# Electric survey aircraft that takes off vertically

## Who needs it, and why
A rental firm hires out survey drones to surveyors and forest services. Its customers have no runway, so they need a fixed-wing drone that rises and lands vertically. Units are flown by strangers, packed in a hurry and often come back damaged.

## Flight
- Payload 1.5 kg, camera included
- Endurance 2 hours, with 350 W in cruise
- Survey speed at most 90 km/h, to keep pictures sharp
- Lift in hover at least 1.5 times the full weight, for gusts
- Flight loads of 3.8 g

## Size and mass
- 11 kg with battery and camera
- Span at most 3.1 m
- Longest packed item at most 1.5 m, for an estate car

## Pictures
- Live daylight and thermal pictures, from 10 degrees below the horizon to straight down
- Turns all round without unwinding
- Camera at least 40 mm off the ground after landing

## Field use
- Runs on 44.4 V lithium packs, which the firm's chargers serve
- A customer replaces a damaged wing, landing leg or tail surface within 15 minutes, with hand tools
- One switch on the aircraft takes power from every propeller; no single failed contact may stop the lift in the air
- Works in showers and from 0 to 35 °C, and stands in the sun

## Business
- 120 aircraft a year
- Build cost at most 9,000 euros, battery and cameras included
- The maker builds light equipment in plastics and light metal. It has no laminating room, and no budget for closed steel moulds.

# The design

## 1. Loads first
My mass estimate with wiring and full payload is 13.1 kg, or 129 N, and I size for that, not for the 11 kg target. At 3.8 g each half of the wing lifts 129 x 3.8 / 2 = 245 N. A rotor must hover at 32 N, and reach 48 N for the 1.5 reserve.

## 2. Lift and cruise kept apart
Four fixed rotors lift; a propeller at the tail drives the cruise. Tilting two of the rotors would save the 0.4 kg pusher drive. But each pivot would carry a 54 N rotor, and a jammed one would prevent a vertical landing. Rented aircraft get knocked, so no rotor tilts.

- **Lift drives.** With a thrust coefficient of 0.075, a 394 mm propeller gives 32 N at 7,200 rpm and 54 N at 9,400. It needs about 0.7 and 1.2 N m; the motor gives 0.75 rated and 1.4 peak. Two ball bearings carry each shaft.
- **Balance.** The rotors stand 880 mm apart across and 820 mm along. The estimated centre of gravity lies 3 mm behind their middle, so they share the load almost equally.
- **Pusher.** At the tail it leaves the nose to the airspeed probe. Its axis is 158 mm up. A 205 mm blade would reach 47 mm below the feet, and if it failed to park level it could break on landing and hit someone. So the blade is 140 mm long, and clears the ground by 18 mm at any angle. With 47% of the disc area it wastes about 5% more of the cruise power, by momentum theory at 8.5 N. It needs an estimated 8,500 rpm, more than a motor of 190 rpm/V can turn on 44.4 V, so this one has 260. An encoder lets its controller park it nearly level, out of long grass.

## 3. A wing without laminate
A 2,750 mm span gives 0.60 m² of wing. At 80 km/h that needs a lift coefficient of 129 / (302 x 0.60) = 0.71, which leaves room below the 1.2 or so at which such a section stalls.

Moulded carbon skins would be lighter. The maker cannot lay them, and buying them in works against the cost aim. So 1.1 mm ASA skins give the shape and carbon takes the bending:

- **Joiner.** A 25 x 22 mm tube runs through the fuselage. Half the lift acts about 570 mm beyond the keel: 140 N m / 614 mm³ = 228 MPa, without help from its sleeves.
- **Caps.** Beyond the joiner, two 10 x 2 mm carbon strips, with a plywood web between them, take over. There 60 N m over a depth of 29 mm would put 103 MPa in them if skins and rear spar gave no help.
- **Cores.** Sun and bending press the skins with an estimated 10 MPa. On rigid foam bonded to both, they wrinkle only at about 50; the widest strip left free, beside the joiner's sleeve, buckles at about 12. At 32 kg/m³, 5.3 litres weigh 0.17 kg.

## 4. Booms that are also the landing gear
Each boom is a 20 mm square carbon tube with 1 mm walls. The front rotor stands 381 mm ahead of the nearest screw: 54 x 381 / 312 mm³ = 66 MPa, at the holes for that screw's post. Square tube also sets the rotors upright. Milled aluminium carriers are bonded and pinned into its ends. Each holds a motor, and a controller in the rotor's wash.

An 8 mm carbon strut passes from each front foot through both tube walls. A sideways 130 N, three times the grip at rest, stresses it to 130 x 187 / 50.3 = 483 MPa. The nylon leg is only a fairing. The fin is the third foot. It bears 15% of the full weight, so three times its grip is 46 N, which stresses its 6 mm carbon rod to 46 x 121 / 17.0 = 327 MPa.

## 5. Control in cruise
Ailerons, two elevators and a rudder each have a servo of 0.6 N m. Arm and horn are both 16 mm, so a surface turns as its servo does. The aileron is the largest: 302 Pa x 0.025 m² x 0.067 m x 0.25 = 0.13 N m.

## 6. A camera that turns without end
A 95 mm ball holds both cameras. Direct-drive motors turn it, and a slip ring passes power and pictures through the pan axis. If the whole 0.73 kg unit lay at the ball's radius, reaching 100 deg/s in 0.1 s would take 0.03 N m. The tilt motor gives 0.05 and the pan motor 0.1. The ball's aluminium back is finned, because its electronics make 7 W.

## 7. Power, leads and the stop
A 44.4 V, 22 Ah pack holds 977 Wh. Two hours at 350 W take 700, and four minutes of hover at 2.5 kW take 167. The pack is strapped down in the nose, where it balances the tail.

- With all motors at peak the aircraft draws 154 A; the pack gives 220 A for 10 s.
- Each boom's peak of 64 A passes a 60 A plug on the power board, which allows 100 A briefly, and 70 A contacts at wing root and boom, which mate as the parts are fitted.
- Leads lie in grooves of the cores and inside the boom tubes.
- Hoses of 2 mm bore join the probe and two static ports to the airspeed board.
- Either pole of the arming switch holds power on. With both open for 0.4 s, all five controllers lose power and signal.

## 8. Making 120 a year
- **Shells and wing skins:** ASA sheet formed in hollow tools, then routed. Each splits at its widest line, so that it leaves the tool.
- **Frames, fairings, legs and control surfaces:** sintered PA12, which needs no tools and allows thin hollow shapes. A boom's casing comes in three lengths, the longest 376 mm.
- **Webs, ribs, keels and trays:** laser-cut plywood; the avionics tray is phenolic laminate.
- **Foam cores:** routed from both sides.
- **Motor carriers, shafts and bearing housings:** aluminium, milled or turned. The gimbal's nylon bearing seats are milled after sintering.
- **Bought:** carbon tubes and strips, motors, propellers, controllers, servos, battery, cameras, autopilot and radio.

## 9. Assembly and service
1. Bond frames, battery tray, tail cone and seam rails into the lower shell, then close the upper one.
2. Build each wing on its rear spar in the lower skin; lay in the leads, lower the cores over them and close the top.
3. Build the booms, tail halves, fin and camera unit separately.
4. Fit the power board, pusher drive and autopilot, then each tail half and the fin with one M3 screw. Slide the wings onto the joiner, with one M4 screw each, and fit each boom with two M5 screws.
5. Fit the camera unit on its belly plate with four screws, then the battery, hatches and propellers.

A broken leg is changed with its boom. Bonded on, the fin could not be changed in the field; with its screw out it drops off the tail cone, and the plug in the rudder's lead parts with it. A key pin keeps each boom on its own side.

## 10. Check against the brief
- **Payload 1.5 kg:** met. The camera unit uses 0.73 kg; the other 0.77 kg hangs from four M3 threads in the belly plate, just behind the camera. There it moves the centre of gravity 6 mm aft, and each rear rotor hovers at 33 N. It also hides more of a shallow view aft.
- **2 hours at 350 W:** to be tested. With 20 W for electronics and 57% drive efficiency, with the short pusher blade, it needs a lift-to-drag ratio near 15.2, which is ambitious with parked rotors and legs in the wind. If it falls short, booms and legs must become slimmer.
- **90 km/h:** met, 80.
- **Lift reserve 1.5:** not yet shown. In all, 4 x 54 / 129 = 1.7, but air at 35 °C is 6% thinner and leaves a rear rotor 51 / 33 = 1.5, on an estimated thrust coefficient. Thrust to be tested; if it is too low, the propellers need more pitch.
- **3.8 g:** main members hold by calculation, with 228 MPa in the joiner and 103 in the caps, where even woven carbon stands about 570 in compression; bonded joints to be tested.
- **11 kg:** missed. It weighs about 12.3 kg with battery and camera, and 13.1 fully loaded. A pack 1.3 kg lighter would cure that, but leave about 1.4 hours of cruise and no longer balance the tail; will the firm accept the weight instead?
- **Span 3.1 m:** met, 2.75.
- **Packed 1.5 m:** met, 1.33 for the fuselage with its tail on.
- **Pictures:** met ahead and straight down; tilt reaches 100 degrees down and pan is endless. Missed in part to the sides and aft, where legs and fin hide some of a shallow view. Will the firm accept that the aircraft must turn toward such a target? At the horizon and above, the hood cuts into the thermal view.
- **Camera clearance 40 mm:** met, 46.
- **44.4 V:** met.
- **15-minute repair:** to be tested for wings, legs, tail halves and fin.
- **Stop switch:** cutting all power is to be tested. A single failed contact is covered in the switch, but missed in the power leads, whose plugs all have one contact to a pole. The throttles, too, hang on single contacts at the wing roots. Each plug on the way to the lift motors, and each in the autopilot's supply, needs a second contact per pole and signal, fit for the full current.
- **Showers, heat and sun:** gaskets and drains are provided; to be tested. The cameras run hottest on the ground in still air: an estimated 70 °C on a day of 35. Unless their makers allow that, they need a cut-off. At 0 °C the pack must still give 867 of its 977 Wh, which its maker has to confirm.
- **9,000 euros:** not costed; parts and labour must be priced before release. Formed sheet, sintered nylon and bought carbon serve it.
- **120 a year:** not shown; the hours for sintering and bonding have to be worked out.

Other weak spots: the fin only just steadies the aircraft in yaw, so the autopilot must work the rudder throughout the cruise; unless tests show that it can fly with a stuck rudder, the fin must grow. The rear rotor discs pass 13 mm behind the wing, a gap to be checked at full thrust. On rough ground a stone over 18 mm high could still break a pusher blade that failed to park, and its pieces could hit someone. That hazard stays open until a guard, or longer legs and fin, are added.

Still missing from the model that follows:
- **Second contacts:** they hold up its release for flight.
- **A guard for the pusher, or longer legs and fin:** until then, pieces of a broken blade could hit someone.

design.py (build123d, millimetres) builds the pieces and their assembly, and ends with product, the parts list, where each made piece names the folder of its shop programs. Its other words: bodies: what moves as one, the first standing still; joins: how the copies of a body hold; joints: a tree, each at 0 in the pose drawn; loops: pins that close a linkage; cables: drawn only; order: each copy with the way it comes from, and how far; show: about six seconds of the product at work; yearly: how many are made in a year; spec: the ratings, loads, sizes and flows of such a product; drives: what moves each axis; tools: tool points with their payload; balances: it walks, flies, swims or balances. Part 1 of 5:

FILE: design.py
"""Electric VTOL survey drone: four lift rotors on two booms, a tail pusher and a camera ball.

X runs to port, Y aft from the nose, Z up from the feet. Skins, shells and frames share that datum; all else has its own origin.
"""
import math
from bisect import bisect
from functools import cache

from build123d import *


SHELL, SKIN, NYLON_WALL, TAIL_WALL, NYLON_SKIN, PLY = 1.2, 1.1, 1.2, 1.1, 0.9, 3
FIT, TRIM = 0.1, 0.09
PLAY, SLIDE, K5, G6 = 0.3, 0.4, 0.004, 0.006  # across a sintered or laser-cut seat that is bonded, and one that slides; grip of a pressed bearing ring and play of a sliding one, a side
BOND, BED, BILGE_Z = 0.2, 0.5, (139, 147)  # glue line under a formed skin; deeper bed on the uneven inside of the belly, where frames bear on the bilge alone
WING_BOND, CORE_BOND = 0.25, 0.15  # glue line round ribs, webs and caps, and round the foam cores

# Fuselage
NOSE_Y, JOINT_Y, TAIL_END, SEAM_Z = 4, 915, 1234, 165  # the tail cone is a piece of its own
POD_ROWS = [  # y, half width, bottom, widest line, top, lean of the lower sides, fullness below and above
    (0, 5, 160, SEAM_Z, 170, 0, 2, 2), (8, 16, 149, SEAM_Z, 180, 0, 2, 2), (30, 37, 135, SEAM_Z, 189, 0, 2, 2),
    (80, 66, 123, SEAM_Z, 204, 0, 2.2, 2), (160, 92, 118, SEAM_Z, 224, 0, 2.5, 2), (260, 106, 117, SEAM_Z, 240, 0, 2.8, 2),
    (360, 110, 120, SEAM_Z, 252, 1, 3.2, 2.1), (460, 105, 122, SEAM_Z, 261, 3, 3.8, 2.3), (560, 90, 120, SEAM_Z, 260, 7, 4.5, 2.6),
    (660, 75, 117, SEAM_Z, 245, 8, 5, 2.8), (780, 64, 117, SEAM_Z, 224, 5, 5, 2.7), (JOINT_Y, 55, 117, SEAM_Z, 204, 3, 4.2, 2.6),
    (1020, 48, 118, 162, 195, 1, 3, 2.4), (1130, 40, 122, 159, 191, 0, 2.3, 2.2), (TAIL_END, 29, 129, 158, 187, 0, 2, 2)]
BAY_FRONT, BAY_REAR, PLATE_Z, PLATE_T, PLATE_R = 422, 648, 126, 2, 10  # the notch in the belly, and its plate
PLATE_TOP = PLATE_Z + PLATE_T
PAYLOAD_Y, PAYLOAD_HOLE = 610, (28, 20)  # four M3 threads behind the camera, for the rest of the payload
PLATE_SCREWS = [(x, y) for half, y in ((50, BAY_FRONT + 9), (40, BAY_REAR - 9)) for x in (half, -half)]
COOLER_Y, COOLER_Z, COOLER, COOLER_WINDOW = 858, 117 - FIT, (42, 62, 2), (34, 54, 4)
DRAIN_Y, DRAIN_D, COOLER_DRAIN = (260, 715, 818), 6, 2  # at the low points of the belly
PITOT_D, PITOT_BORE, PITOT_TIP, PITOT_LENGTH = 4, 1.2, -40, 62
NIPPLE, HOSE_D = (2.5, 7), 4  # all nipples take hose of 2 bore
# A static port lies in each flank behind the wing, where the pressure is within 0.02 of the dynamic pressure of the free stream's; a tee evens out sideslip
STATIC_Y, STATIC_Z, STATIC_HEAD, STATIC_STEM, TEE, TEE_REACH = 838, 148, (8, 0.4), (4, 4), 5, 9.5
COMPASS, COMPASS_Y, COMPASS_Z = (20, 20, 4), 48, 154  # in the nose, 130 ahead of the battery and 300 from the nearest power lead
BUSH_PROFILE = [(PITOT_D / 2 + 0.025, -12), (3, -12), (5.5, -1), (11.5, NOSE_Y - 1), (11.5, NOSE_Y), (8, NOSE_Y), (8, 13), (7, 14), (PITOT_D / 2 + 0.025, 14)]
FRONT_HATCH, REAR_HATCH = (173, 410, 77), (668, 900, 43)  # from, to, half width
HATCH_R, HATCH_GAP, HATCH_SCREW_IN, HATCH_PAD, HATCH_INSERT = 10, 0.4, 11, (10, 4), 5.2
COAMING_LAP, LEDGE, REBATE, GASKET = 5, 6, 1, (4, 1.5)  # under the shell, under the hatch; the gasket is squeezed by a third
SEAM_LAP, SEAM_START = 10, 24  # rails behind the seam lap both shells by so much
NOSE_FRAME, MAIN_FRAME, REAR_FRAME, SPIGOT_Y, WEB = (164, 186), (391, BAY_FRONT), (BAY_REAR, 681), 887, 2
KEEL_X, DECK_Z, DECK_HALF, TAB = 29, 205, 50, 20
KEEL_TAB_Z, DECK_TAB_X = 224, 38
SWITCH_Y, SWITCH_D, SWITCH_NUT = 450, 12, (14, 2)
BATTERY, BATTERY_Y, TRAY_Z, RAIL_X, STRAP_Y, STRAP_W = (130, 195, 72), 288.5, 133, 35, (235, 330), 20
BATTERY_Z, BATTERY_STOP, STOP_RAMP, HANDLE = TRAY_Z + PLY, (68, 18, 12), (5, 8), (90, 22)
QS8, QS8_PITCH, BATTERY_PLUG_Y, BATTERY_PLUG_Z = (36, 15, 18, 24), 18, 392, 228  # wide, high, length of plug and of socket
XT60, XT60_PITCH, PHASE_PLUG, PHASE_PITCH, TERMINAL, LUG = (15.7, 8.2, 8, 16), 7.2, (19, 8, 12, 12), 6, (11, 11, 6.5), (20, 7.5, 1)  # lug: reach, barrel, tongue
AVIONICS_TRAY, AVIONICS_Y, AVIONICS_Z, BEARER_Y, BEARER_X = (72, 128, 2), 751, 134, (696, 806), 28
AUTOPILOT_Y, RECEIVER_Y, GEL_PAD = 738, 800, (12, 12, 4)
RADIO_Y = 620  # on the belly plate, on heat paste: its 5 W hold it about 20 K over the outside air on the ground, and 9 K in flight
AUTOPILOT, RADIO, RADIO_HOLES, RECEIVER_POST = (44, 64, 16), (36, 46, 14), ((12, 17), (-12, -17)), 58
POWER_BOARD, POWER_BOARD_Y, POWER_BOARD_HOLE, STANDOFF, PCB, BOARD_R = (96, 108), 579, (43, 49), 10, 1.6, 3
POWER_PADS = {  # where the leads meet the power board, in its own coordinates
    "battery +": (-9, -47), "battery -": (9, -47), "port": (-34, -15), "starboard": (34, -15), "pusher": (0, -13),
    "port wing": (-42, -33), "starboard wing": (42, -33), "gimbal": (-29, -48), "arming": (29, -50), "rudder": (-42, 37), "autopilot stop": (44, 37),
    "port tail": (-32, 48), "radio": (-22, 50), "autopilot supply": (-11, 50), "autopilot outputs": (6, 50), "pusher signal": (19.5, 50), "starboard tail": (32, 48)}
OUTLETS, OUTLET_HOLE, TERMINAL_PINS = {"port": 270, "starboard": 270, "pusher": 180}, 4.5, (4.435, 1.85)  # how each XT60 is turned on the board; pitch and holes of a REDCUBE terminal
AIRSPEED_BOARD, AIRSPEED_HOLE_X, AIRSPEED_PLUG_Y = (40, 32), 16, -12
SENSOR_Y, SENSOR_PORT, SENSOR_HEIGHT = 2, (1.4, 3.2), 9.8  # the pressure sensor's two ports lie so far from its middle

# Wing
ROOT_X, TIP_X, HALF_SPAN, CHORD_Z = 112, 1096, 1375, 228  # the tip is a piece of its own
WING_ROWS = [  # x, leading edge, trailing edge, thickness
    (30, 425, 690, 36), (ROOT_X, 426, 691, 36), (300, 432, 694, 35), (480, 446, 700, 33), (700, 473, 707, 30), (900, 505, 714, 26), (1060, 533, 719, 23),
    (1190, 568, 724, 18), (1250, 588, 726, 15), (1290, 606, 727, 13), (1337, 640, 729, 9), (1362, 672, 730, 5), (HALF_SPAN, 712, 730, 2)]
JOINER_Y, JOINER_Z, JOINER, JOINER_HALF, SLEEVE, SLEEVE_END = 505, 234, (25, 22), 445.5, (27, 25.1), 446
SPAR, SPAR_AHEAD, SPAR_Z, SPAR_END = (14, 12), 38, 232, 1129.8  # the rear spar, ahead of the hinge
# The main spar is a plywood web between two carbon caps. At 3.8 g the caps bear 75 MPa and the skins 1.5, and 45 K of sun press the skins with 8 more
CAP, CAP_END, MAIN_SPAR_Y, MAIN_SPAR_SWEEP, WEB_HOLE_PITCH = (10, 2), 963, 526, 1, 28
# Both skins are bonded to rigid foam cores, on which they wrinkle at 50 MPa; the widest strip left free, beside the sleeve, buckles at 12
CORE_GAP, CORE_NOSE, CORE_TAIL, CORE_ROOF = 0.5, 13, 14, 239.5  # to the frame; from the leading and the trailing edge; over the grooves, which are open below
LEAD_GROOVE, CROSS_GROOVE, SPAR_GROOVE, LOOM_GROOVE = 8, 12, 16, 20
SERVO_BAY_AT, SERVO_BAY, SERVO_PLUG_AT = (7.5, -73), (75, 48, 4), (-4, -57.5, 1.5)  # in the frame of the aileron's hinge
NOSE_LAP, TIP_SPIGOT = 11, 12  # a strip laps both skins behind the leading edge
ROD_Y, ROD_Z, ROD_D, ROD_HALF = 595, 232, 8, 190  # locating rod
ROOT_PLUG_Y, ROOT_PLUG_Z, CABLE_HOLE, AERIAL_Y, AERIAL_PLUG = 569, 234, 22, 470, (6, 8)
# Combination D-subminiature 7W2, shell size A: flange, insulator behind it, the socket's nose, solder cups (size, reach, pitch)
DSUB, DSUB_BACK, DSUB_NOSE, DSUB_CUP, DSUB_HOLES, DSUB_GAP, DSUB_FLOAT = (39.1, 12.5, 0.8), (27, 10.5, 4.5), (24.7, 7.9, 6.2), (5.5, 9, 13.7), 33.3, 6.5, 1.4
ELBOW_Z = DSUB[2] + DSUB_BACK[2] + DSUB_CUP[0] / 2 + 0.5  # in the wing, the boom socket's power contacts are right-angled: their cups lie so far behind its flange
SMALL_PLUG = (12, 6, 5, 6)  # long, wide, depth of plug, depth of socket
LOCK_X, LOCK_Y, LOCK_PLATE, LOCK_BAND, LOCK_BLOCK = 173, 577, (60, 58, 1.5), (28, 2.5), (20, 18, 20)
ANTENNA_X, ANTENNA_Y, ANTENNA_D = 623, 506, 5
RIBS = {"Root rib": (ROOT_X, [(440, 461, 12), (626, 652, 7)]), "Hinge rib": (716, [(497, 526, 14)])}  # x, then lightening slots: from, to, height
AILERON_HINGE, AILERON_SWEEP, AILERON_X, AILERON_THROW, COVE = (882, 646, 230.3), 5, 719, 20, 10

# Tail: its halves lie level, each with its own elevator
TAIL_X, TAIL_TIP, TAIL_Z = 62, 382, 160
TAIL_SET = 3.5  # nose down, so that 7 degrees of elevator trim the cruise and 19 the slowest flight on the wing
TAIL_ROWS = [(TAIL_X, 956, 1167, 21), (150, 1019, 1198, 18), (234, 1074, 1230, 15), (306, 1123, 1260, 12), (341, 1151, 1278, 10), (364, 1179, 1288, 8), (376, 1208, 1279, 5), (TAIL_TIP, 1238, 1258, 2)]
STUB_ROWS = [(20, 918, 1180, 46), (36, 926, 1170, 31), (50, 943, 1166, 23), TAIL_ROWS[0]]
FIN_ROWS = [(2, 1034, 1182, 23), (7, 1035, 1175, 18), (14, 1031, 1169, 12), (55, 985, 1168, 15), (90, 953, 1168, 18), (108, 937, 1170, 23), (118, 926, 1176, 33), (130, 920, 1184, 48)]  # by z
ELEVATOR_HINGE, ELEVATOR_SWEEP, ELEVATOR_SPAN, ELEVATOR_THROW = (127, 1146), 20, (-42, 205), 25
TAIL_SPAR_Y, TAIL_SPAR_Z, TAIL_SPAR, TAIL_SPAR_HALF = 1035, 157.5, (10, 8), 125
TAIL_PIN_Y, TAIL_PIN_Z, TAIL_PIN_D, TAIL_PIN_HALF, TAIL_SCREW_X = 1090, 161, 6, 95, 85
TAIL_PLUG_Y, FIN_ROD_Y, FIN_ROD, FIN_ROD_Z = 1061, 1097, (6, 4), (8, 148)
FIN_SCREW_Y, FIN_SEAT_Z, FIN_GRIP, FIN_PLUG_Z = 948, 116.5, 5, 120  # the screw in the fin's nose, the seat it draws the fin against, the thickness it clamps; where the rudder's plug meets its socket
RUDDER_HINGE, RUDDER_SPAN, RUDDER_THROW, RUDDER_LEAD_Y = (48, 1108), (-28, 58), 30, 1074  # z and y of its horn; the rudder's seams, and its linkage to starboard
INLET_Y, INLET_Z, INLET = 1100, 142, (64, 7)  # cooling air enters at both sides, where the tail keeps the rain off
OUTLET_Y, OUTLET = 1206, (30, 13, 6)  # and leaves through the motor's bell, and under it
THRUST_Z, MOUNT_Y, MOUNT_D, MOUNT_BORE, MOUNT_LENGTH, MOUNT_FLOOR, MOUNT_SCREW_R = 158, 1198, 52, 40, 11, 3, 32.2  # pusher mount

# Servo linkage, in the frame of its hinge: X along the hinge, Y aft, Z up
LINK, ARM_LENGTH, ARM_T, BALL_W, ROD_END, HINGE_D, HINGE_GAP = 80, 16, 2.5, 4, 16, 2, 2.5
SERVO_X, SERVO, SERVO_LUG_X, SERVO_LUG_Y, SERVO_HEAD_Z, SERVO_LEAD_Y = 5, (35, 30, 10), 12, (-92.5, -53.5), -7.4, -64
COVER_AT, COVER, COVER_GAP = (17.5, -73), (53, 52, 4), 0.3  # the covers' seams
OVERRUN = 7  # pushed past its throw by hand, a surface meets the skin with a long shoulder, not a corner
HORN_TAB = (6, 20, 1)  # from, to, top
HINGE_BUSH, END_GAP, AILERON_BEARINGS, AILERON_END_GAP = (3, 2.05, 4), 0.8, (-162.4, 213.6), 1.4  # two bushes in each surface and two beside it leave 0.36 degrees of play

# Booms. Each is three sintered lengths and a leg on one square carbon tube
BOOM_X, BOOM_Z, ROTOR_Y, ARM_END, CUP_R, PAD = 440, 197, (89, 909), 222, 38, 2
BOOM_SECTION = (15, -15, 0, 15, 0, 2.8, 2.8)
ARM_ROWS = [  # from the rotor's axis toward the wing, heights from the boom's axis
    (-CUP_R, 2, -3, 0, 3, 0, 2, 2), (-36, 12, -8, 0, 9, 0, 2.2, 2.2), (-30, 23, -13, 0, 14, 0, 2.5, 2.6), (-20, 32, -17, 0, 16, 0, 2.8, 3.2), (0, CUP_R, -19, 0, 17, 0, 3, 4),
    (20, 33, -18, 0, 17, 0, 3, 4), (40, 23, -17, 0, 16, 0, 3, 3.4), (62, 16.5, -15, 0, 15, 0, 2.8, 2.8), (90, *BOOM_SECTION), (ARM_END, *BOOM_SECTION)]
LEG_ROWS = [(PAD, 375, 435, 10), (40, 364, 434, 11), (120, 340, 436, 14), (160, 326, 441, 16), (174, 312, 447, 19), (183, 292, 458, 23), (190, 268, 472, 27)]  # by z
PYLON, VENT = (438, 686, 24), (545, 18, 214.5)  # from, to, width; middle of three slots, their length, z
BOOM_TUBE, TUBE_START, TUBE_SLOT = (20, 18), 129, (9, 22)  # from the rotor's axis; the leads go in by the slot
BOOM_SCREW_Y, BOOM_SCREW_Z, BOOM_PLUG_Y, BOOM_PLUG_Z, BLOCK_W = (470, 632), 232, 599, 217.5, 22
# A carbon strut runs from each foot through both walls of the boom tube. 130 N sideways, three times what the pad grips at rest, stress it to 480 MPa
STRUT_Y, STRUT_D, STRUT_Z = 392, 8, (12, BOOM_Z + BOOM_TUBE[0] / 2)
LEG_WALL, LEG_WEB_Y, LEG_VENT_Z, LEG_VENT_D = 1, (338, 362, 415), (30, 168), 5  # webs tie its flanks together; the powder leaves by the vents
BOOM_SCREW_HOLES = 10, 9  # in the upper and the lower skin
POST_D, POST_TOP, POST_FLANGE, POST_THREAD, BUSH_FLANGE = 8, 216, (14, 4.3), (12, 17), (12, 2)  # each boom screw draws a bush in the wing onto a post through the tube
KEY_X, KEY_Y, KEY_Z, KEY_PIN = 6.5, 484, 210, (4, 16)  # a pin on the outboard side keeps a boom off the wrong wing
LIFT_ESC, LIFT_ESC_Y, PUSHER_ESC, LIFT_SOCKET_Z, PUSHER_SOCKET_Z = (20, 56, 21), 78, (30, 50, 13), 6, 8.5
WELL_D, MOTOR_Z, FLOOR_Z, CAP_D, CAP_CATCH = 59, -3, -9.2, 44, 0.6  # from the boom's axis
CARRIER_W, CARRIER_H, CARRIER_Y, CARRIER_WALL, CARRIER_FLOOR, CARRIER_R = 23.4, BOOM_TUBE[1] - PLAY, (-14, 29, TUBE_START + 30), 1.5, 2, 3  # its tip, the start of its walls, its end
BAY_Y = (33, TUBE_START - 6)  # the controller's bay, open on top to the rotor's wash
BOOM_DRAIN_D, BAY_DRAIN_Y, TUBE_DRAIN_Y = 5, (41, 114), 185  # from the rotor's axis: at both ends of the controller, and in the tube; one more lies under the vents
CARRIER_PIN, CARRIER_PIN_Y, CARRIER_PIN_Z = (3, BOOM_TUBE[0]), TUBE_START + 18, -4.5  # through tube and spigot, under the leads

# Motors: bell diameter, length, height of the propeller seat, base diameter, bolt circle, thread
LIFT_MOTOR, PUSHER_MOTOR = (56, 32, 32, 48, 25, 3), (50, 42, 52, 46, 30, 4)
MOTOR_BASE, MOTOR_SHAFT, HUB_D, HUB_T, HUB_PILOT, HUB_PITCH, HUB_PLATE = 6, 6, 24, 8, 4, 12, (22, 2)
BASE_WINDOW_D, BASE_WINDOW_IN = 10, 8.5  # four air windows in a motor's base, so far from its rim
ENCODER_D, ENCODER_MAGNET, SHAFT_END = 17, (6, 2), 0.6  # on the pusher's axis
LIFT_BLADE = [  # radius, leading edge, trailing edge, pitch angle, thickness, rise
    (8, 7, -7, 0, 7, 0), (24, 8, -9, 14, 6, 0), (45, 11, -20, 24, 4.5, 1), (65, 12, -25, 19, 3.5, 2), (100, 11, -24, 13, 2.6, 3), (150, 9, -17, 9, 1.8, 5), (185, 6, -9, 7, 1.3, 7), (197, 2, -4, 7, 1, 8)]
PUSHER_BLADE = [(8, 7, -7, 0, 7, 0), (26, 7, -7, 25, 7, 0), (46, 10, -18, 37, 5, 0), (66, 10, -21, 31, 4, 0), (88, 9, -19, 25, 3, 0), (112, 7, -13, 20, 2, 0), (130, 5, -7, 17, 1.3, 0), (140, 2, -3, 16, 1, 0)]
BLADE_CAMBER = 0.05  # of the chord
PUSHER_PARKED = 9

# Gimbal, from the centre of its ball
BALL_Y, BALL_Z, BALL_R, BALL_WALL, DRUM_HALF, CAP_X, LOOK_DOWN = 505, 94, 47.5, 1.5, 31.5, 32.5, 25
WINDOW_D, WINDOW_T, WINDOW_R, WINDOW_ANGLE, HOOD_D, HOOD_BOTTOM = 30, 1.5, 45, 23, 90, 25
HOOD_ROOF, HOOD_TOP, YOKE_SCREW, FLANGE_SCREW_R = 55, 58, (CAP_X + 4, 7), 11.5
TENON, TENON_PLAY, YOKE_PLUG, YOKE_PLUG_X, SLIP_RING_SCREW_Y = (8, 24, 1), 0.05, (12, 5, 5, 6), 21, 8.7  # a cheek's milled tenon stands so deep in the hood
PROCESSOR, LEAD_WINDOW_X = (44, 26, 6), 19.5  # the video processor, behind the camera plate
BALL_SPLIT, CAMERA_Y, CAMERA_Z, CAMERA_PLATE, CAMERA_HOLES, POST = 17, 8, 18, (47, 58, 1.5), (8, -8), (19, 24)
# The back of the ball is the heat sink of its 7 W: on a day of 30 C the cameras reach about 42 C in flight, and 65 C on the ground in still air
SINK_FIN, SINK_PITCH, SINK_FINS, SINK_BASE, SINK_SEAT = 1.2, POST[0] / 2.5, 9, (BALL_SPLIT + BOND, 19), 17.5  # its base, from and to; where the screws' heads bear
SINK_HALF, SINK_LAND, GAP_PAD = ((SINK_FINS - 1) * SINK_PITCH + SINK_FIN) / 2, (58.6, 8.4), (42, 24, 2)  # two lands bear on the camera plate, and a pad on the video processor
TILT_BEARING_X, TILT_MOTOR, TILT_MOTOR_X, PAN_MOTOR, PAN_MOTOR_Z = 33, (20, 33, 38, 5), 33.5, (30, 46, 52, 8), 63  # bore, stator, rotor, height
PAN_BEARING_Z, PAN_TOP, PAN_SCREW, PAN_STANDOFF, PAN_LEAD_Y = (62, 74), 79, 15, 7, 20
BEARING_688, BEARING_6803, BEARING_696 = (8, 10.6, 16, 5), (17, 19.9, 26, 5), (6, 8.9, 15, 5)  # bore, inner ring, outside, width
PAN_SEAT, TILT_SEAT, CABLE_BUSH = BEARING_6803[2] / 2 - K5, BEARING_688[2] / 2 - 0.025, (5, 4, 13)  # radii of the pressed seats; bush: hole, bore, length
PAN_JOURNAL, TILT_JOURNAL, AXLE_BORE, PILOT_R = BEARING_6803[0] / 2 - G6, BEARING_688[0] / 2 - G6, 10.05, 15.03  # the inner rings slide on
PAN_SPACER = 19.5, 17.1, PAN_BEARING_Z[1] - PAN_BEARING_Z[0] - BEARING_6803[3]
STOP_D, STOP_R, BALL_STOP, CHEEK_STOP = 4.5, 27, -40, 72  # pins that end the tilt 2 degrees past its range
AXLE_PROFILE = [(2.5, 25.5), (6.5, 25.5), (6.5, 27), (5, 27), (5, TILT_BEARING_X - 0.05), (TILT_JOURNAL, TILT_BEARING_X - 0.05), (TILT_JOURNAL, 38.2), (3.7, 38.5), (2.5, 38.5)]
PAN_SHAFT_PROFILE = [(3, HOOD_TOP), (15, HOOD_TOP), (15, 61), (9.75, 61), (9.75, 62), (PAN_JOURNAL, 62), (PAN_JOURNAL, PAN_TOP), (8.1, PAN_TOP), (8.1, PAN_TOP + 1.1),
                     (PAN_JOURNAL, PAN_TOP + 1.1), (PAN_JOURNAL, 84.5), (8, 85), (6.6, 85), (6.6, 66), (3, 66)]
PAN_BASE_PROFILE = [(13.3, 62), (14.7, 62), (15, 62.3), (15, 71), (17, 71), (17, 74), (27, 74), (27, PAN_TOP), (13.3, PAN_TOP), (PAN_SEAT, 78.7), (PAN_SEAT, 74), (12, 74), (12, 67), (PAN_SEAT, 67), (PAN_SEAT, 62.3)]
DAMPER, DAMPER_AT, BRIDGE_W, BRIDGE_T, BRIDGE_LEG, BRIDGE_FOOT, BRIDGE_R, BRIDGE_BORE = (12, 16), (20, 63), 56, 1.5, 49, 71, 2, 29
BRIDGE_BOTTOM = PLATE_TOP + DAMPER[1] - BALL_Z


# ---------------------------------------------------------------- smooth bodies
def rod(start, end, d):
    """A round bar between two points."""
    way = Vector(end) - Vector(start)
    return Solid.make_cylinder(d / 2, way.length, Plane(start, z_dir=way))


def block(x0, x1, y0, y1, z0, z1):
    return Solid.make_box(x1 - x0, y1 - y0, z1 - z0, Plane((x0, y0, z0)))


def solve(function, low, high):
    """Where a function changes sign between low and high."""
    rising = function(high) > 0
    for _ in range(22):
        middle = (low + high) / 2
        low, high = (low, middle) if (function(middle) > 0) == rising else (middle, high)
    return (low + high) / 2


def loop(*runs):
    """A closed outline through runs of points: a spline through each run, and lines between them."""
    edges = []
    for run, following in zip(runs, runs[1:] + runs[:1]):
        if len(run) > 1:
            edges.append(Edge.make_spline(list(run), parameters=list(range(len(run)))))
        if (following[0] - run[-1]).length > 1e-5:
            edges.append(Edge.make_line(run[-1], following[0]))
    return Wire(edges)


class Form:
    """A body along an axis, through rows that begin with their station. It closes roundly toward the station `tip`.
    point(station, u) runs round a section as u goes from -1 to 1."""

    def __init__(self, rows, axis, tip=None, density=2.5):
        self.rows, self.axis, self.tip, self.density = rows, Vector(axis), tip, density
        self.knots = [self.pace(r[0]) for r in rows]
        rates = [[(v - u) / (q - p) for u, v in zip(a[1:], b[1:])] for a, b, p, q in zip(rows, rows[1:], self.knots, self.knots[1:])]
        self.slopes = [rates[0], *([2 * p * q / (p + q) if p * q > 0 else 0 for p, q in zip(a, b)] for a, b in zip(rates, rates[1:])), rates[-1]]

    def pace(self, station):
        return station if self.tip is None else math.copysign(abs(station - self.tip) ** 0.5, station - self.tip)

    @cache
    def row(self, station):
        """The sizes at a station, on curves that pass through the rows and never overshoot them."""
        k = min(max(bisect(self.knots, self.pace(station)) - 1, 0), len(self.rows) - 2)
        h = self.knots[k + 1] - self.knots[k]
        t = (self.pace(station) - self.knots[k]) / h
        return [(1 + 2 * t) * (1 - t) ** 2 * a + t * (1 - t) ** 2 * h * p + t * t * (3 - 2 * t) * b + t * t * (t - 1) * h * q
                for a, b, p, q in zip(self.rows[k][1:], self.rows[k + 1][1:], self.slopes[k], self.slopes[k + 1])]

    def stations(self, start, end):
        """Stations for a loft: so many to a row, and closer toward its ends and toward a round tip."""
        a, b = self.pace(start), self.pace(end)
        count = max(round(self.density * len(self.rows) * (b - a) / (self.knots[-1] - self.knots[0])), 3)
        extra = (0.3, 0.6, 1.5) if count > 6 else ()
        paces = [a + (b - a) * k / count for k in sorted([*range(count + 1), *extra, *(count - k for k in extra)])]
        return paces if self.tip is None else [self.tip + p * abs(p) for p in paces]

    def normal(self, station, u):
        across = self.point(station, u + 1e-3) - self.point(station, u - 1e-3)
        return (self.point(station + 0.05, u) - self.point(station - 0.05, u)).cross(across).normalized()

    def inner(self, station, u, inset):
        """The point of that section which lies `inset` under the surface."""
        if not inset:
            return self.point(station, u)
        normal = self.normal(station, u)
        flat = normal - self.axis * normal.dot(self.axis)
        return self.point(station, u) - flat * (inset / flat.dot(flat))

    def flank(self, station, start, end, inset=0):
        return [self.inner(station, start + (end - start) * k / 16, inset) for k in range(17)]

    @cache
    def solid(self, start, end, inset=0):
        return Solid.make_loft([self.section(s, inset) for s in self.stations(start, end)])


class Pod(Form):
    """A body along Y. Rows: y, half width, bottom, widest line, top, how far the lower sides lean in, fullness below and above (2: an ellipse)."""

    def __init__(self, rows, tip=None, draft=0, density=2.5):
        super().__init__(rows, (0, 1, 0), tip, density)
        self.draft = math.tan(math.radians(draft))

    def point(self, y, u):
        half, bottom, middle, top, lean, below, above = self.row(y)
        c, s = math.cos(math.pi * u), math.sin(math.pi * u)
        n, high, lean = (above, top - middle, 0) if s > 0 else (below, middle - bottom, lean)
        reach = (abs(c) ** n + abs(s) ** n) ** (-1 / n)
        return Vector((half - lean * (reach * s) ** 2 - self.draft * high * abs(reach * s)) * reach * c, y, middle + high * reach * s)

    def section(self, y, inset=0):
        return loop(self.flank(y, -1, 0, inset), self.flank(y, 0, 1, inset))

    def height(self, x, y, side, inset=0):
        """Z of the upper (1) or lower (-1) surface."""
        return self.inner(y, solve(lambda u: self.inner(y, u, inset).X - x, 0, side), inset).Z

    def half_width(self, y, z, inset=0):
        return self.inner(y, solve(lambda u: self.inner(y, u, inset).Z - z, -0.5, 0.5), inset).X

    def shell(self, start, end, side, wall):
        """The formed half above (1) or below (-1) the widest line."""
        def trimmed(run):
            first, last = (Vector(p.X, p.Y, SEAM_Z + side * TRIM) for p in (run[0], run[-1]))
            return [first, *run[1:-1], last]

        return Solid.make_loft([loop(trimmed(self.flank(y, 0, side)), trimmed(self.flank(y, side, 0, wall))) for y in self.stations(start + TRIM, end - TRIM)])


class Foil(Form):
    """An aerofoil along X (wing, tail) or Z (leg, fin). Rows: station, leading edge, trailing edge, thickness.
    level: its chord plane; camber: a share of the thickness; edge: half the trailing edge; nose_down: degrees about the middle of each chord."""

    def __init__(self, rows, axis, level=0, camber=0, edge=0.6, tip=None, nose_down=0):
        super().__init__(rows, axis, tip)
        self.up, self.level, self.camber, self.edge = self.axis.cross(Vector(0, 1, 0)), level, camber, edge
        self.slope = math.tan(math.radians(nose_down))

    def point(self, station, u):
        lead, trail, thick = self.row(station)
        s = u * u
        half = 5 * thick * (0.2969 * abs(u) - 0.126 * s - 0.3516 * s**2 + 0.2843 * s**3 - 0.1036 * s**4) + self.edge * s  # NACA four-digit
        high = self.level + math.copysign(half, u) + 6.75 * self.camber * thick * s * (1 - s) ** 2 + self.slope * (trail - lead) * (s - 0.5)
        return self.axis * station + self.up * high + Vector(0, lead + (trail - lead) * s, 0)

    def section(self, station, inset=0):
        def room(u):
            return (self.inner(station, u, inset) - self.inner(station, -u, inset)).dot(self.up) - 1.6

        nose, tail = (solve(room, 0, 0.5), solve(room, 0.5, 1)) if inset > 0 else (0, 1)
        return loop(self.flank(station, nose, tail, inset), self.flank(station, -tail, -nose, inset))

    def height(self, x, y, side, inset=0):
        """Z of the upper (1) or lower (-1) surface."""
        lead, trail, _ = self.row(x)
        return self.inner(x, side * math.sqrt((y - lead) / (trail - lead)), inset).Z

    def skin(self, start, end, side, wall):
        """The formed half above (1) or below (-1) the chord plane."""
        def outline(x):
            heel = Vector(x, self.row(x)[1], self.level)
            return loop(self.flank(x, 0, side), [heel], [heel - Vector(0, wall, 0)], self.flank(x, 0.985 * side, 0, wall))

        half = Solid.make_loft([outline(x) for x in self.stations(start, end)])
        return half & block(start + TRIM, end - TRIM, 0, 1000, *sorted(self.level + side * z for z in (TRIM, 50)))


POD = Pod(POD_ROWS, tip=-1, draft=2, density=4)
ARM = Pod(ARM_ROWS, tip=-CUP_R - 0.2)
BOOM = Pod([(260, *BOOM_SECTION), (700, *BOOM_SECTION)])
WING = Foil(WING_ROWS, (1, 0, 0), CHORD_Z, camber=0.18, edge=1, tip=HALF_SPAN + 2)
TAIL = Foil(TAIL_ROWS, (1, 0, 0), TAIL_Z, tip=TAIL_TIP + 1, nose_down=TAIL_SET)
STUB = Foil(STUB_ROWS, (1, 0, 0), TAIL_Z, nose_down=TAIL_SET)
FIN, LEG = Foil(FIN_ROWS, (0, 0, 1)), Foil(LEG_ROWS, (0, 0, 1))
FLAT_FIN = Foil(FIN_ROWS, (1, 0, 0))  # the fin laid on its side, as the other surfaces lie
CUT, KEEP, FLOOR = Mode.SUBTRACT, Mode.INTERSECT, (Align.CENTER, Align.CENTER, Align.MIN)


# ---------------------------------------------------------------- places
def at(origin, z=(0, 0, 1), x=None):
    return Plane(origin, x_dir=x, z_dir=z).location


def spot(place, x=0, y=0, z=0):
    return (place * Pos(x, y, z)).position


def flip(v):
    return Vector(-Vector(v).X, Vector(v).Y, Vector(v).Z)


def both(*places, across="Y"):
    """Places on the port side, then their starboard twins, for a piece that is symmetric across that axis of its own."""
    def twin(plane):
        return at(flip(plane.origin), flip(plane.z_dir) * (-1 if across == "Z" else 1), flip(plane.x_dir) * (-1 if across == "X" else 1))

    return [*places, *(twin(Plane(place)) for place in places)]


def linked(places, across="Y"):
    """From equal runs of places on aileron, elevator and rudder: the first two on both sides, then the rudder's, to starboard."""
    run = len(places) // 3
    return both(*places[:2 * run], across=across) + both(*places[2 * run:], across=across)[run:]


def corners(x, y):
    return [(x, y), (-x, y), (-x, -y), (x, -y)]


def ring_of(radius, count, start=45):
    return [(radius * math.cos(math.radians(start + 360 * k / count)), radius * math.sin(math.radians(start + 360 * k / count))) for k in range(count)]


def on_top(y):
    """On the fuselage's back, square to it."""
    return at(POD.point(y, 0.5), POD.normal(y, 0.5), (1, 0, 0))


def under_wing(x, y, reach):
    """Just under the wing's lower skin, and along it."""
    rise = WING.height(x, y + reach, -1) - WING.height(x, y - reach, -1)
    return Pos(x, y, WING.height(x, y, -1) - FIT) * Rot(math.degrees(math.atan2(rise, 2 * reach)), 0, 0)


def beside_hinge(x, aft):
    """Y of the line that runs so far aft of the aileron's hinge."""
    sweep = math.radians(AILERON_SWEEP)
    return AILERON_HINGE[1] + (x - AILERON_HINGE[0]) * math.tan(sweep) + aft / math.cos(sweep)


def on_spar(x):
    return Vector(x, beside_hinge(x, -SPAR_AHEAD), SPAR_Z)


def along_x(y, z, d, reach=500):
    return rod((-reach, y, z), (reach, y, z), d)


def hatch_screws(hatch):
    """Upright, on a pad at each end."""
    return [Pos(0, y, round(POD.height(0, y, 1) + 1.2, 1)) for y in (hatch[0] + HATCH_SCREW_IN, hatch[1] - HATCH_SCREW_IN)]


def in_tail(plan):
    """A place that is given in plan, laid into the chord plane of the tail."""
    origin, outboard, ahead = (Vector(p.X, p.Y, (TAIL.height(p.X, p.Y, 1) + TAIL.height(p.X, p.Y, -1)) / 2) for p in (spot(plan), spot(plan, ELEVATOR_SPAN[1]), spot(plan, 0, -LINK)))
    return at(origin, (outboard - origin).cross(origin - ahead), outboard - origin)


AILERON, ELEVATOR = Pos(*AILERON_HINGE) * Rot(0, 0, AILERON_SWEEP), in_tail(Pos(*ELEVATOR_HINGE) * Rot(0, 0, ELEVATOR_SWEEP))
UPRIGHT, FLAT_RUDDER = at((0, 0, 0), (-1, 0, 0), (0, 0, 1)), Pos(*RUDDER_HINGE)
RUDDER = UPRIGHT * FLAT_RUDDER  # as if its linkage lay to port; pieces and places are mirrored from here
MAIN_SPAR = Pos(ROOT_X, MAIN_SPAR_Y) * Rot(0, 0, MAIN_SPAR_SWEEP)
SERVO_JOINT = AILERON * Pos(*SERVO_PLUG_AT) * Rot(0, 0, 90)
LOCK = under_wing(LOCK_X, LOCK_Y, LOCK_PLATE[1] / 2)
LOCK_ROD = spot(LOCK.inverse(), LOCK_X, ROD_Y, ROD_Z)  # the locating rod, seen from the lock
HATCH_SCREWS = hatch_screws(FRONT_HATCH) + hatch_screws(REAR_HATCH)
TAIL_SCREW_Z = round(TAIL.height(TAIL_SCREW_X, TAIL_PIN_Y, 1) - 0.6, 1)
PUSHER = Pos(0, MOUNT_Y, THRUST_Z) * Rot(-90, 0, 0)
MOUNT_SCREWS = [PUSHER * at((x, y, -MOUNT_FLOOR - 3.5), (x, y, 0)) for x, y in ring_of(MOUNT_SCREW_R, 4)]
POWER = Pos(0, POWER_BOARD_Y, DECK_Z - STANDOFF) * Rot(0, 180, 0)
ROOT_JOINT, AERIAL_JOINT = (at((x, y, ROOT_PLUG_Z), (-1, 0, 0), (0, 1, 0)) for x, y in ((ROOT_X - DSUB[2], ROOT_PLUG_Y), (ROOT_X, AERIAL_Y)))
BOOM_JOINT = at((BOOM_X, BOOM_PLUG_Y, BOOM_PLUG_Z), x=(0, 1, 0))
FIN_JOINT = at((0, RUDDER_LEAD_Y, FIN_PLUG_Z), x=(0, 1, 0))
STATIC_PORT = at((POD.half_width(STATIC_Y, STATIC_Z), STATIC_Y, STATIC_Z), POD.normal(STATIC_Y, solve(lambda u: POD.point(STATIC_Y, u).Z - STATIC_Z, -0.5, 0)), None)
AIRSPEED = at((0, NOSE_FRAME[0] + WEB + 5 + PCB, SEAM_Z), (0, -1, 0), (1, 0, 0))
GIMBAL = Pos(0, BALL_Y, BALL_Z)
BALL = GIMBAL * Rot(LOOK_DOWN, 0, 0)
WINDOWS = [Rot(90 - side * WINDOW_ANGLE, 0, 0) * Pos(0, 0, WINDOW_R - WINDOW_T) for side in (1, -1)]


# ---------------------------------------------------------------- shapes that several pieces share
def pin(place, d, start, end):
    """A cylinder on the Z axis of a place."""
    return rod(spot(place, z=start), spot(place, z=end), d)


def prism(place, width, length, radius, start, end):
    """A rounded rectangle, drawn out along the Z axis of a place."""
    with BuildPart() as part:
        with BuildSketch(Plane.XY.offset(start)):
            RectangleRounded(width, length, radius)
        extrude(amount=end - start)
    return part.part.solid().moved(place)


def countersink(place, d, length):
    """Room for a countersunk screw (ISO 10642) whose head lies at a place."""
    return turned([(0, 6), (1.14 * d, 6), (1.14 * d, 0.02 * d), (0.56 * d, -0.56 * d), (0.56 * d, -length), (0, -length)]).solid().moved(place)


def turned(profile):
    """A round piece from its half section: radius, z."""
    with BuildPart() as part:
        with BuildSketch(Plane.XZ):
            Polygon(*profile, align=None)
        revolve(axis=Axis.Z)
    return part.part


def tube(outside, bore, length):
    with BuildPart() as part:
        with BuildSketch():
            Circle(outside / 2)
            if bore:
                Circle(bore / 2, mode=CUT)
        extrude(amount=length)
    return part.part


def cuboid(place, width, length, start, end):
    """A rectangle, drawn out along the Z axis of a place."""
    return block(-width / 2, width / 2, -length / 2, length / 2, start, end).moved(place)


def socket_screws(joint):
    """On the face of a module socket's flange."""
    return [joint * Pos(x, 0, DSUB_GAP) for x in (DSUB_HOLES / 2, -DSUB_HOLES / 2)]


def socket_room(joint, depth):
    """A module socket's pocket, wide enough for it to find its plug before its two screws are tightened."""
    seat = DSUB_GAP + DSUB[2]
    return [cuboid(joint, DSUB[0] + DSUB_FLOAT, DSUB[1] + DSUB_FLOAT, -10, seat), cuboid(joint, DSUB_BACK[0] + DSUB_FLOAT, DSUB_BACK[1] + DSUB_FLOAT, 0, depth),
            *[pin(place, 1.7, 0, 7.5) for place in socket_screws(joint)]]


def mirrored(piece):
    with BuildPart() as part:
        add(piece.mirror(Plane.YZ))
    return part.part


# ---------------------------------------------------------------- fuselage
def hatch_opening(hatch, gap=0):
    start, end, half = hatch
    return prism(Pos(0, (start + end) / 2), 2 * (half - gap), end - start - 2 * gap, HATCH_R - gap, SEAM_Z + 10, 300)


WING_HOLES = [(JOINER_Y, JOINER_Z, SLEEVE[0] + 1), (ROOT_PLUG_Y, ROOT_PLUG_Z, CABLE_HOLE), (ROD_Y, ROD_Z, ROD_D + 1), (AERIAL_Y, ROOT_PLUG_Z, AERIAL_PLUG[0] + 1)]


def make_lower_shell():
    with BuildPart() as shell:
        add(POD.shell(NOSE_Y, JOINT_Y, -1, SHELL))
        add(block(-120, 120, BAY_FRONT, BAY_REAR, 100, PLATE_TOP), mode=CUT)
        add(prism(Pos(0, COOLER_Y, COOLER_Z), *COOLER_WINDOW, -5, 5), mode=CUT)
        add([pin(Pos(0, y, COOLER_Z), DRAIN_D, -5, 5) for y in DRAIN_Y], mode=CUT)
        add([pin(place, STATIC_STEM[0] + FIT, -5, 5) for place in both(STATIC_PORT)], mode=CUT)
    return shell.part


def make_upper_shell():
    with BuildPart() as shell:
        add(POD.shell(NOSE_Y, JOINT_Y, 1, SHELL))
        add([hatch_opening(FRONT_HATCH), hatch_opening(REAR_HATCH)], mode=CUT)
        add([along_x(*hole) for hole in WING_HOLES], mode=CUT)
        add(pin(on_top(SWITCH_Y), SWITCH_D + 0.2, -5, 5), mode=CUT)
    return shell.part


def under_hatch(outline, depth):
    """The fuselage round a hatch, from so far under its surface."""
    return POD.solid(outline[0] - 12, outline[1] + 12, depth)


def hatch(outline):
    """A lip along each side stiffens it, centres it and sheds drops. The rear screw stands in a slot."""
    start, end, half = outline
    front, rear = hatch_screws(outline)
    with BuildPart() as lips:
        add(under_hatch(outline, SHELL / 2))
        add(block(-150, 150, start + 25, end - 25, SEAM_Z, 300) & hatch_opening(outline, LEDGE + 0.5).cut(hatch_opening(outline, LEDGE + 0.5 + NYLON_WALL)), mode=KEEP)
        add(under_hatch(outline, SHELL + 4), mode=CUT)
    with BuildPart() as cover:
        add(POD.shell(start - 10, end + 10, 1, SHELL))
        add(hatch_opening(outline, HATCH_GAP), mode=KEEP)
        add([*lips.solids(), *[pin(place, HATCH_PAD[0], -HATCH_PAD[1], 0) for place in (front, rear)]])
        add([pin(front, 3.4, -6, 1), prism(rear, 3.4, 4.8, 1.65, -6, 1)], mode=CUT)
    return cover.part


def make_front_hatch():
    return hatch(FRONT_HATCH)


def make_rear_hatch():
    return hatch(REAR_HATCH)


def coaming(outline):
    """Bonded under the rim of an opening: a rebate for the gasket all round, and a lug for each of the hatch's screws."""
    screws = hatch_screws(outline)
    lugs = [prism(place * Pos(0, 4 * way), 10, 18, 4.9, -13, 3) for place, way in zip(screws, (-1, 1))]
    with BuildPart() as frame:
        add(under_hatch(outline, SHELL + BOND))
        add(hatch_opening(outline, -COAMING_LAP), mode=KEEP)
        add(hatch_opening(outline, LEDGE).cut(*lugs), mode=CUT)
        add(under_hatch(outline, SHELL + REBATE + NYLON_WALL).cut(*lugs), mode=CUT)
        add(hatch_opening(outline).cut(under_hatch(outline, SHELL + REBATE)), mode=CUT)
        for place in screws:
            add([cuboid(place, 12, HATCH_PAD[0] + 1, -HATCH_PAD[1], 5), pin(place, 7.5, -HATCH_INSERT, 0), pin(place, 4, -11.5, 0)], mode=CUT)
    return frame.part


def make_front_coaming():
    return coaming(FRONT_HATCH)


def make_rear_coaming():
    return coaming(REAR_HATCH)


def make_gasket(outline):
    """Foam tape in the rebate, at its free thickness."""
    inset = (LEDGE - GASKET[0]) / 2
    with BuildPart() as tape:
        add(under_hatch(outline, SHELL + REBATE - GASKET[1]))
        add(hatch_opening(outline, inset).cut(hatch_opening(outline, inset + GASKET[0])), mode=KEEP)
        add(under_hatch(outline, SHELL + REBATE), mode=CUT)
    return tape.part


def coaming_room(outline):
    return hatch_opening(outline, -COAMING_LAP - PLAY)


def glue_bed(start, end, land=block(-150, 150, 0, TAIL_END, *BILGE_Z)):
    """Room for the glue in the lower shell, on both sides of a land."""
    return block(-150, 150, start, end, 100, SEAM_Z).cut(POD.solid(start - 2, end + 2, SHELL + BED), land)


def frame_ring(span, web_y, outline):
    """A flange under the shells, round a web."""
    start, end = span
    with BuildPart() as ring:
        add(POD.solid(start, end, SHELL + BOND))
        add(glue_bed(start - 1, end + 1), mode=CUT)
        add(POD.solid(start - 1, end + 1, SHELL + BED + NYLON_WALL).cut(block(-150, 150, web_y, web_y + WEB, 100, 300)), mode=CUT)
        add(coaming_room(outline), mode=CUT)
    return ring.part


def seam_rail(start, end):
    """From frame to frame behind the shells' seam. It is bedded in the lower shell, guides the upper one onto it, and laps both."""
    def outline(y):
        low, high = (solve(lambda u: POD.point(y, u).Z - SEAM_Z - side * SEAM_LAP, 0, side / 2) for side in (-1, 1))
        back = SHELL + BED + NYLON_SKIN
        return loop(POD.flank(y, low, 0, SHELL + BED), POD.flank(y, 0, high, SHELL + BOND), POD.flank(y, high, 0, back), POD.flank(y, 0, low, back))

    with BuildPart() as rail:
        add(Solid.make_loft([outline(y) for y in POD.stations(start + PLAY, end - PLAY)]))
    return rail.part


def make_port_nose_rail():
    return seam_rail(SEAM_START, NOSE_FRAME[0])


def make_port_front_rail():
    return seam_rail(NOSE_FRAME[1], MAIN_FRAME[0])


def make_port_middle_rail():
    return seam_rail(MAIN_FRAME[1], REAR_FRAME[0])


def make_port_rear_rail():
    return seam_rail(REAR_FRAME[1], SPIGOT_Y)


def make_nose_frame():
    """The airspeed board is screwed to its back, from the battery bay, and looks through its middle window."""
    with BuildPart() as frame:
        add(frame_ring(NOSE_FRAME, NOSE_FRAME[0], FRONT_HATCH))
        with BuildSketch(Plane.XZ.offset(-NOSE_FRAME[0])):
            with Locations((48, SEAM_Z + 3), (-48, SEAM_Z + 3)):
                RectangleRounded(48, 52, 20)
            with Locations((0, SEAM_Z - 3)):
                RectangleRounded(22, 36, 4)
        extrude(amount=-WEB, mode=CUT)
        for x in (AIRSPEED_HOLE_X, -AIRSPEED_HOLE_X):
            add(pin(AIRSPEED * Pos(x, 0), 5.5, PCB, PCB + 5))
            add(pin(AIRSPEED * Pos(x, 0), 1.7, PCB, PCB + 6.2), mode=CUT)
    return frame.part

def bay_frame(span, web_y, outline, window, bosses):
    """A frame at one end of the payload bay: keels and deck are tabbed into it, and the belly plate is screwed to it."""
    with BuildPart() as frame:
        add(frame_ring(span, web_y, outline))
        with BuildSketch(Plane.XZ.offset(-web_y)):
            with Locations((0, 170)):
                RectangleRounded(window, 54, 20)
            with Locations(*[(side * (KEEL_X + PLY / 2), KEEL_TAB_Z) for side in (1, -1)]):
                Rectangle(PLY + PLAY, TAB + PLAY)
            with Locations(*[(side * DECK_TAB_X, DECK_Z + PLY / 2) for side in (1, -1)]):
                Rectangle(TAB + PLAY, PLY + PLAY)
        extrude(amount=-WEB, mode=CUT)
        for x, y in bosses:
            with BuildSketch(Plane.XY.offset(PLATE_TOP)):
                with Locations((x, y)):
                    Circle(5)
                with Locations((x, (y + web_y + WEB / 2) / 2)):
                    Rectangle(10, abs(y - web_y - WEB / 2))
            extrude(amount=9)
            add(pin(Pos(x, y, PLATE_TOP), 4, 0, 7.5), mode=CUT)
    return frame.part


def make_main_frame():
    with BuildPart() as frame:
        add(bay_frame(MAIN_FRAME, BAY_FRONT - WEB, FRONT_HATCH, 150, PLATE_SCREWS[:2]))
        seat = at((0, BATTERY_PLUG_Y, BATTERY_PLUG_Z), (0, 1, 0), (1, 0, 0))  # of the battery socket, which bears on a shoulder
        add(prism(seat, QS8[0] + 4, QS8[1] + 4, 2, 3, BAY_FRONT - BATTERY_PLUG_Y))
        add([cuboid(seat, QS8[0] + PLAY, QS8[1] + PLAY, 0, QS8[3]), prism(seat, QS8[0] - 3, QS8[1] - 3, 3, 0, 40)], mode=CUT)
    return frame.part


def make_rear_frame():
    return bay_frame(REAR_FRAME, BAY_REAR, REAR_HATCH, 112, PLATE_SCREWS[2:])


def make_keel():
    """Carries the wing's sleeve and locating rod."""
    with BuildPart() as keel:
        with BuildSketch(Plane.YZ):
            crown = [(y, round(POD.height(KEEL_X + PLY, y, 1) - 4)) for y in (BAY_REAR, ROD_Y, 545, JOINER_Y, 465, BAY_FRONT)]
            Polygon((BAY_FRONT, DECK_Z + PLY), (BAY_REAR, DECK_Z + PLY), *crown, align=None)
            with Locations(((BAY_FRONT + BAY_REAR) / 2, KEEL_TAB_Z)):
                Rectangle(BAY_REAR - BAY_FRONT + 2 * WEB, TAB)
            for y, z, d in ((JOINER_Y, JOINER_Z, SLEEVE[0] + PLAY), (ROD_Y, ROD_Z, ROD_D + PLAY), (455, 231, 26), (555, 232, 26), (622, 226, 18)):
                with Locations((y, z)):
                    Circle(d / 2, mode=CUT)
        extrude(amount=PLY)
    return keel.part


def make_deck():
    middle, length = (BAY_FRONT + BAY_REAR) / 2, BAY_REAR - BAY_FRONT
    with BuildPart() as deck:
        with BuildSketch():
            with Locations((0, middle)):
                Rectangle(2 * DECK_HALF, length)
            with Locations((DECK_TAB_X, middle), (-DECK_TAB_X, middle)):
                Rectangle(TAB, length + 2 * WEB)
            with Locations((0, 492)):
                RectangleRounded(46, 108, 8, mode=CUT)  # battery leads and their terminals
            with Locations((0, 598)):
                RectangleRounded(46, 68, 8, mode=CUT)
            with Locations(*[(x, POWER_BOARD_Y + y) for x, y in corners(*POWER_BOARD_HOLE)]):
                Circle(1.7, mode=CUT)
        extrude(amount=PLY)
    return deck.part


def make_battery_tray():
    front, rear = NOSE_FRAME[0] + WEB, BAY_FRONT - WEB
    side = [(52, front), (76, 215), (76, 355), (55, rear)]
    with BuildPart() as tray:
        with BuildSketch():
            Polygon(*side, *[(-x, y) for x, y in reversed(side)], align=None)
            with Locations(*[(x * (BATTERY[0] / 2 + 1), y) for x in (1, -1) for y in STRAP_Y]):
                Rectangle(3.5, STRAP_W + 2, mode=CUT)
            with Locations((0, 240), (0, 335)):
                RectangleRounded(48, 76, 12, mode=CUT)
        extrude(amount=PLY)
    return tray.part


def make_tray_rail():
    """Bears on the shell with its front half, and is bedded in glue behind."""
    front, rear = NOSE_FRAME[1] + 2, MAIN_FRAME[0] - 2
    stations = [front + (rear - front) * k / 8 for k in range(9)]
    with BuildPart() as rail:
        with BuildSketch(Plane.YZ):
            with BuildLine():
                sole = Spline(*[(y, POD.height(RAIL_X + PLY, y, -1, SHELL + (BOND if y < BATTERY_Y else BED))) for y in stations])
                Polyline(sole @ 1, (rear, TRAY_Z), (front, TRAY_Z), sole @ 0)
            make_face()
            with Locations(*[(y, TRAY_Z) for y in STRAP_Y]):
                Rectangle(STRAP_W + 4, 6, mode=CUT)
        extrude(amount=PLY)
    return rail.part


def make_battery_stop():
    """Bonded flat on the tray, so that the pack loads its glue in shear. Its face, toward +Y, has a ramp that leads the pack down."""
    (width, length, height), (run, rise) = BATTERY_STOP, STOP_RAMP
    with BuildPart() as stop:
        with BuildSketch(Plane.YZ):
            Polygon((0, 0), (0, height - rise), (-run, height), (-run - 1.5, height), (-run - 1.5, WEB), (-length, WEB), (-length, 0), align=None)
        extrude(amount=width / 2, both=True)
    return stop.part


def tray_bearer(y):
    """Two posts on a strip that follows the belly; cables pass between them."""
    with BuildPart() as bearer:
        with BuildSketch(Plane((0, y, AVIONICS_Z))):
            SlotCenterToCenter(2 * BEARER_X, 8)
        extrude(amount=-20)
        add(POD.solid(y - 20, y + 20, SHELL + BOND), mode=KEEP)
        add(glue_bed(y - 10, y + 10, land=block(-20, 20, 0, TAIL_END, 100, SEAM_Z)), mode=CUT)
        add(block(5 - BEARER_X, BEARER_X - 5, y - 5, y + 5, COOLER_Z + 3.5, AVIONICS_Z), mode=CUT)
        with Locations((BEARER_X, y, AVIONICS_Z), (-BEARER_X, y, AVIONICS_Z)):
            Hole(2, 7.5)
    return bearer.part


def make_front_bearer():
    return tray_bearer(BEARER_Y[0])


def make_rear_bearer():
    return tray_bearer(BEARER_Y[1])


def make_avionics_tray():
    with BuildPart() as tray:
        with BuildSketch():
            with Locations((0, AVIONICS_Y)):
                RectangleRounded(*AVIONICS_TRAY[:2], 6)
            with Locations(*[(x, y) for y in BEARER_Y for x in (BEARER_X, -BEARER_X)], (0, RECEIVER_Y)):
                Circle(1.7, mode=CUT)
            with Locations((0, AUTOPILOT_Y)):
                RectangleRounded(16, 24, 6, mode=CUT)
        extrude(amount=AVIONICS_TRAY[2])
    return tray.part


def make_belly_plate():
    front, rear = BAY_FRONT + 0.3, BAY_REAR - 0.3
    edge = [(POD.half_width(y, PLATE_TOP - 0.5), y) for y in (front + (rear - front) * k / 6 for k in range(7))]
    with BuildPart() as plate:
        with BuildSketch() as outline:
            with BuildLine():
                port, starboard = Spline(*edge), Spline(*[(-x, y) for x, y in edge])
                Line(port @ 0, starboard @ 0)
                Line(port @ 1, starboard @ 1)
            make_face()
            fillet(outline.vertices(), PLATE_R)
            with Locations((0, BALL_Y)):
                Circle(HOOD_D / 2 + 3, mode=CUT)
            with Locations(*[(x, PAYLOAD_Y + y) for x, y in corners(*PAYLOAD_HOLE)]):
                Circle(1.5, mode=CUT)  # M3
            with Locations(*PLATE_SCREWS, *[(x, BALL_Y + y) for x, y in corners(*DAMPER_AT)], *[(x, RADIO_Y + y) for x, y in RADIO_HOLES]):
                Circle(1.7, mode=CUT)
        extrude(amount=PLATE_T)
    return plate.part


def make_cooling_plate():
    with BuildPart() as plate:
        with BuildSketch():
            RectangleRounded(*COOLER[:2], 3)
            with Locations(*[(0, way * (COOLER_WINDOW[1] - COOLER_DRAIN) / 2) for way in (1, -1)]):
                Circle(COOLER_DRAIN / 2, mode=CUT)  # drains beside the controller
        extrude(amount=-COOLER[2])
    return plate.part


def make_nose_bush():
    return turned(BUSH_PROFILE)


def make_nose_collar():
    """Bonded inside the nose; it holds the spigot of the bush, and the compass on a shelf."""
    with BuildPart() as collar:
        add(POD.solid(NOSE_Y + 2, BUSH_PROFILE[-1][1], SHELL + BOND))
        add(block(-COMPASS[0] / 2, COMPASS[0] / 2, BUSH_PROFILE[-1][1] - 1, COMPASS_Y + COMPASS[1] / 2, COMPASS_Z - WEB, COMPASS_Z))
        add(rod((0, 0, SEAM_Z), (0, 20, SEAM_Z), 2 * BUSH_PROFILE[5][0] + PLAY), mode=CUT)
    return collar.part
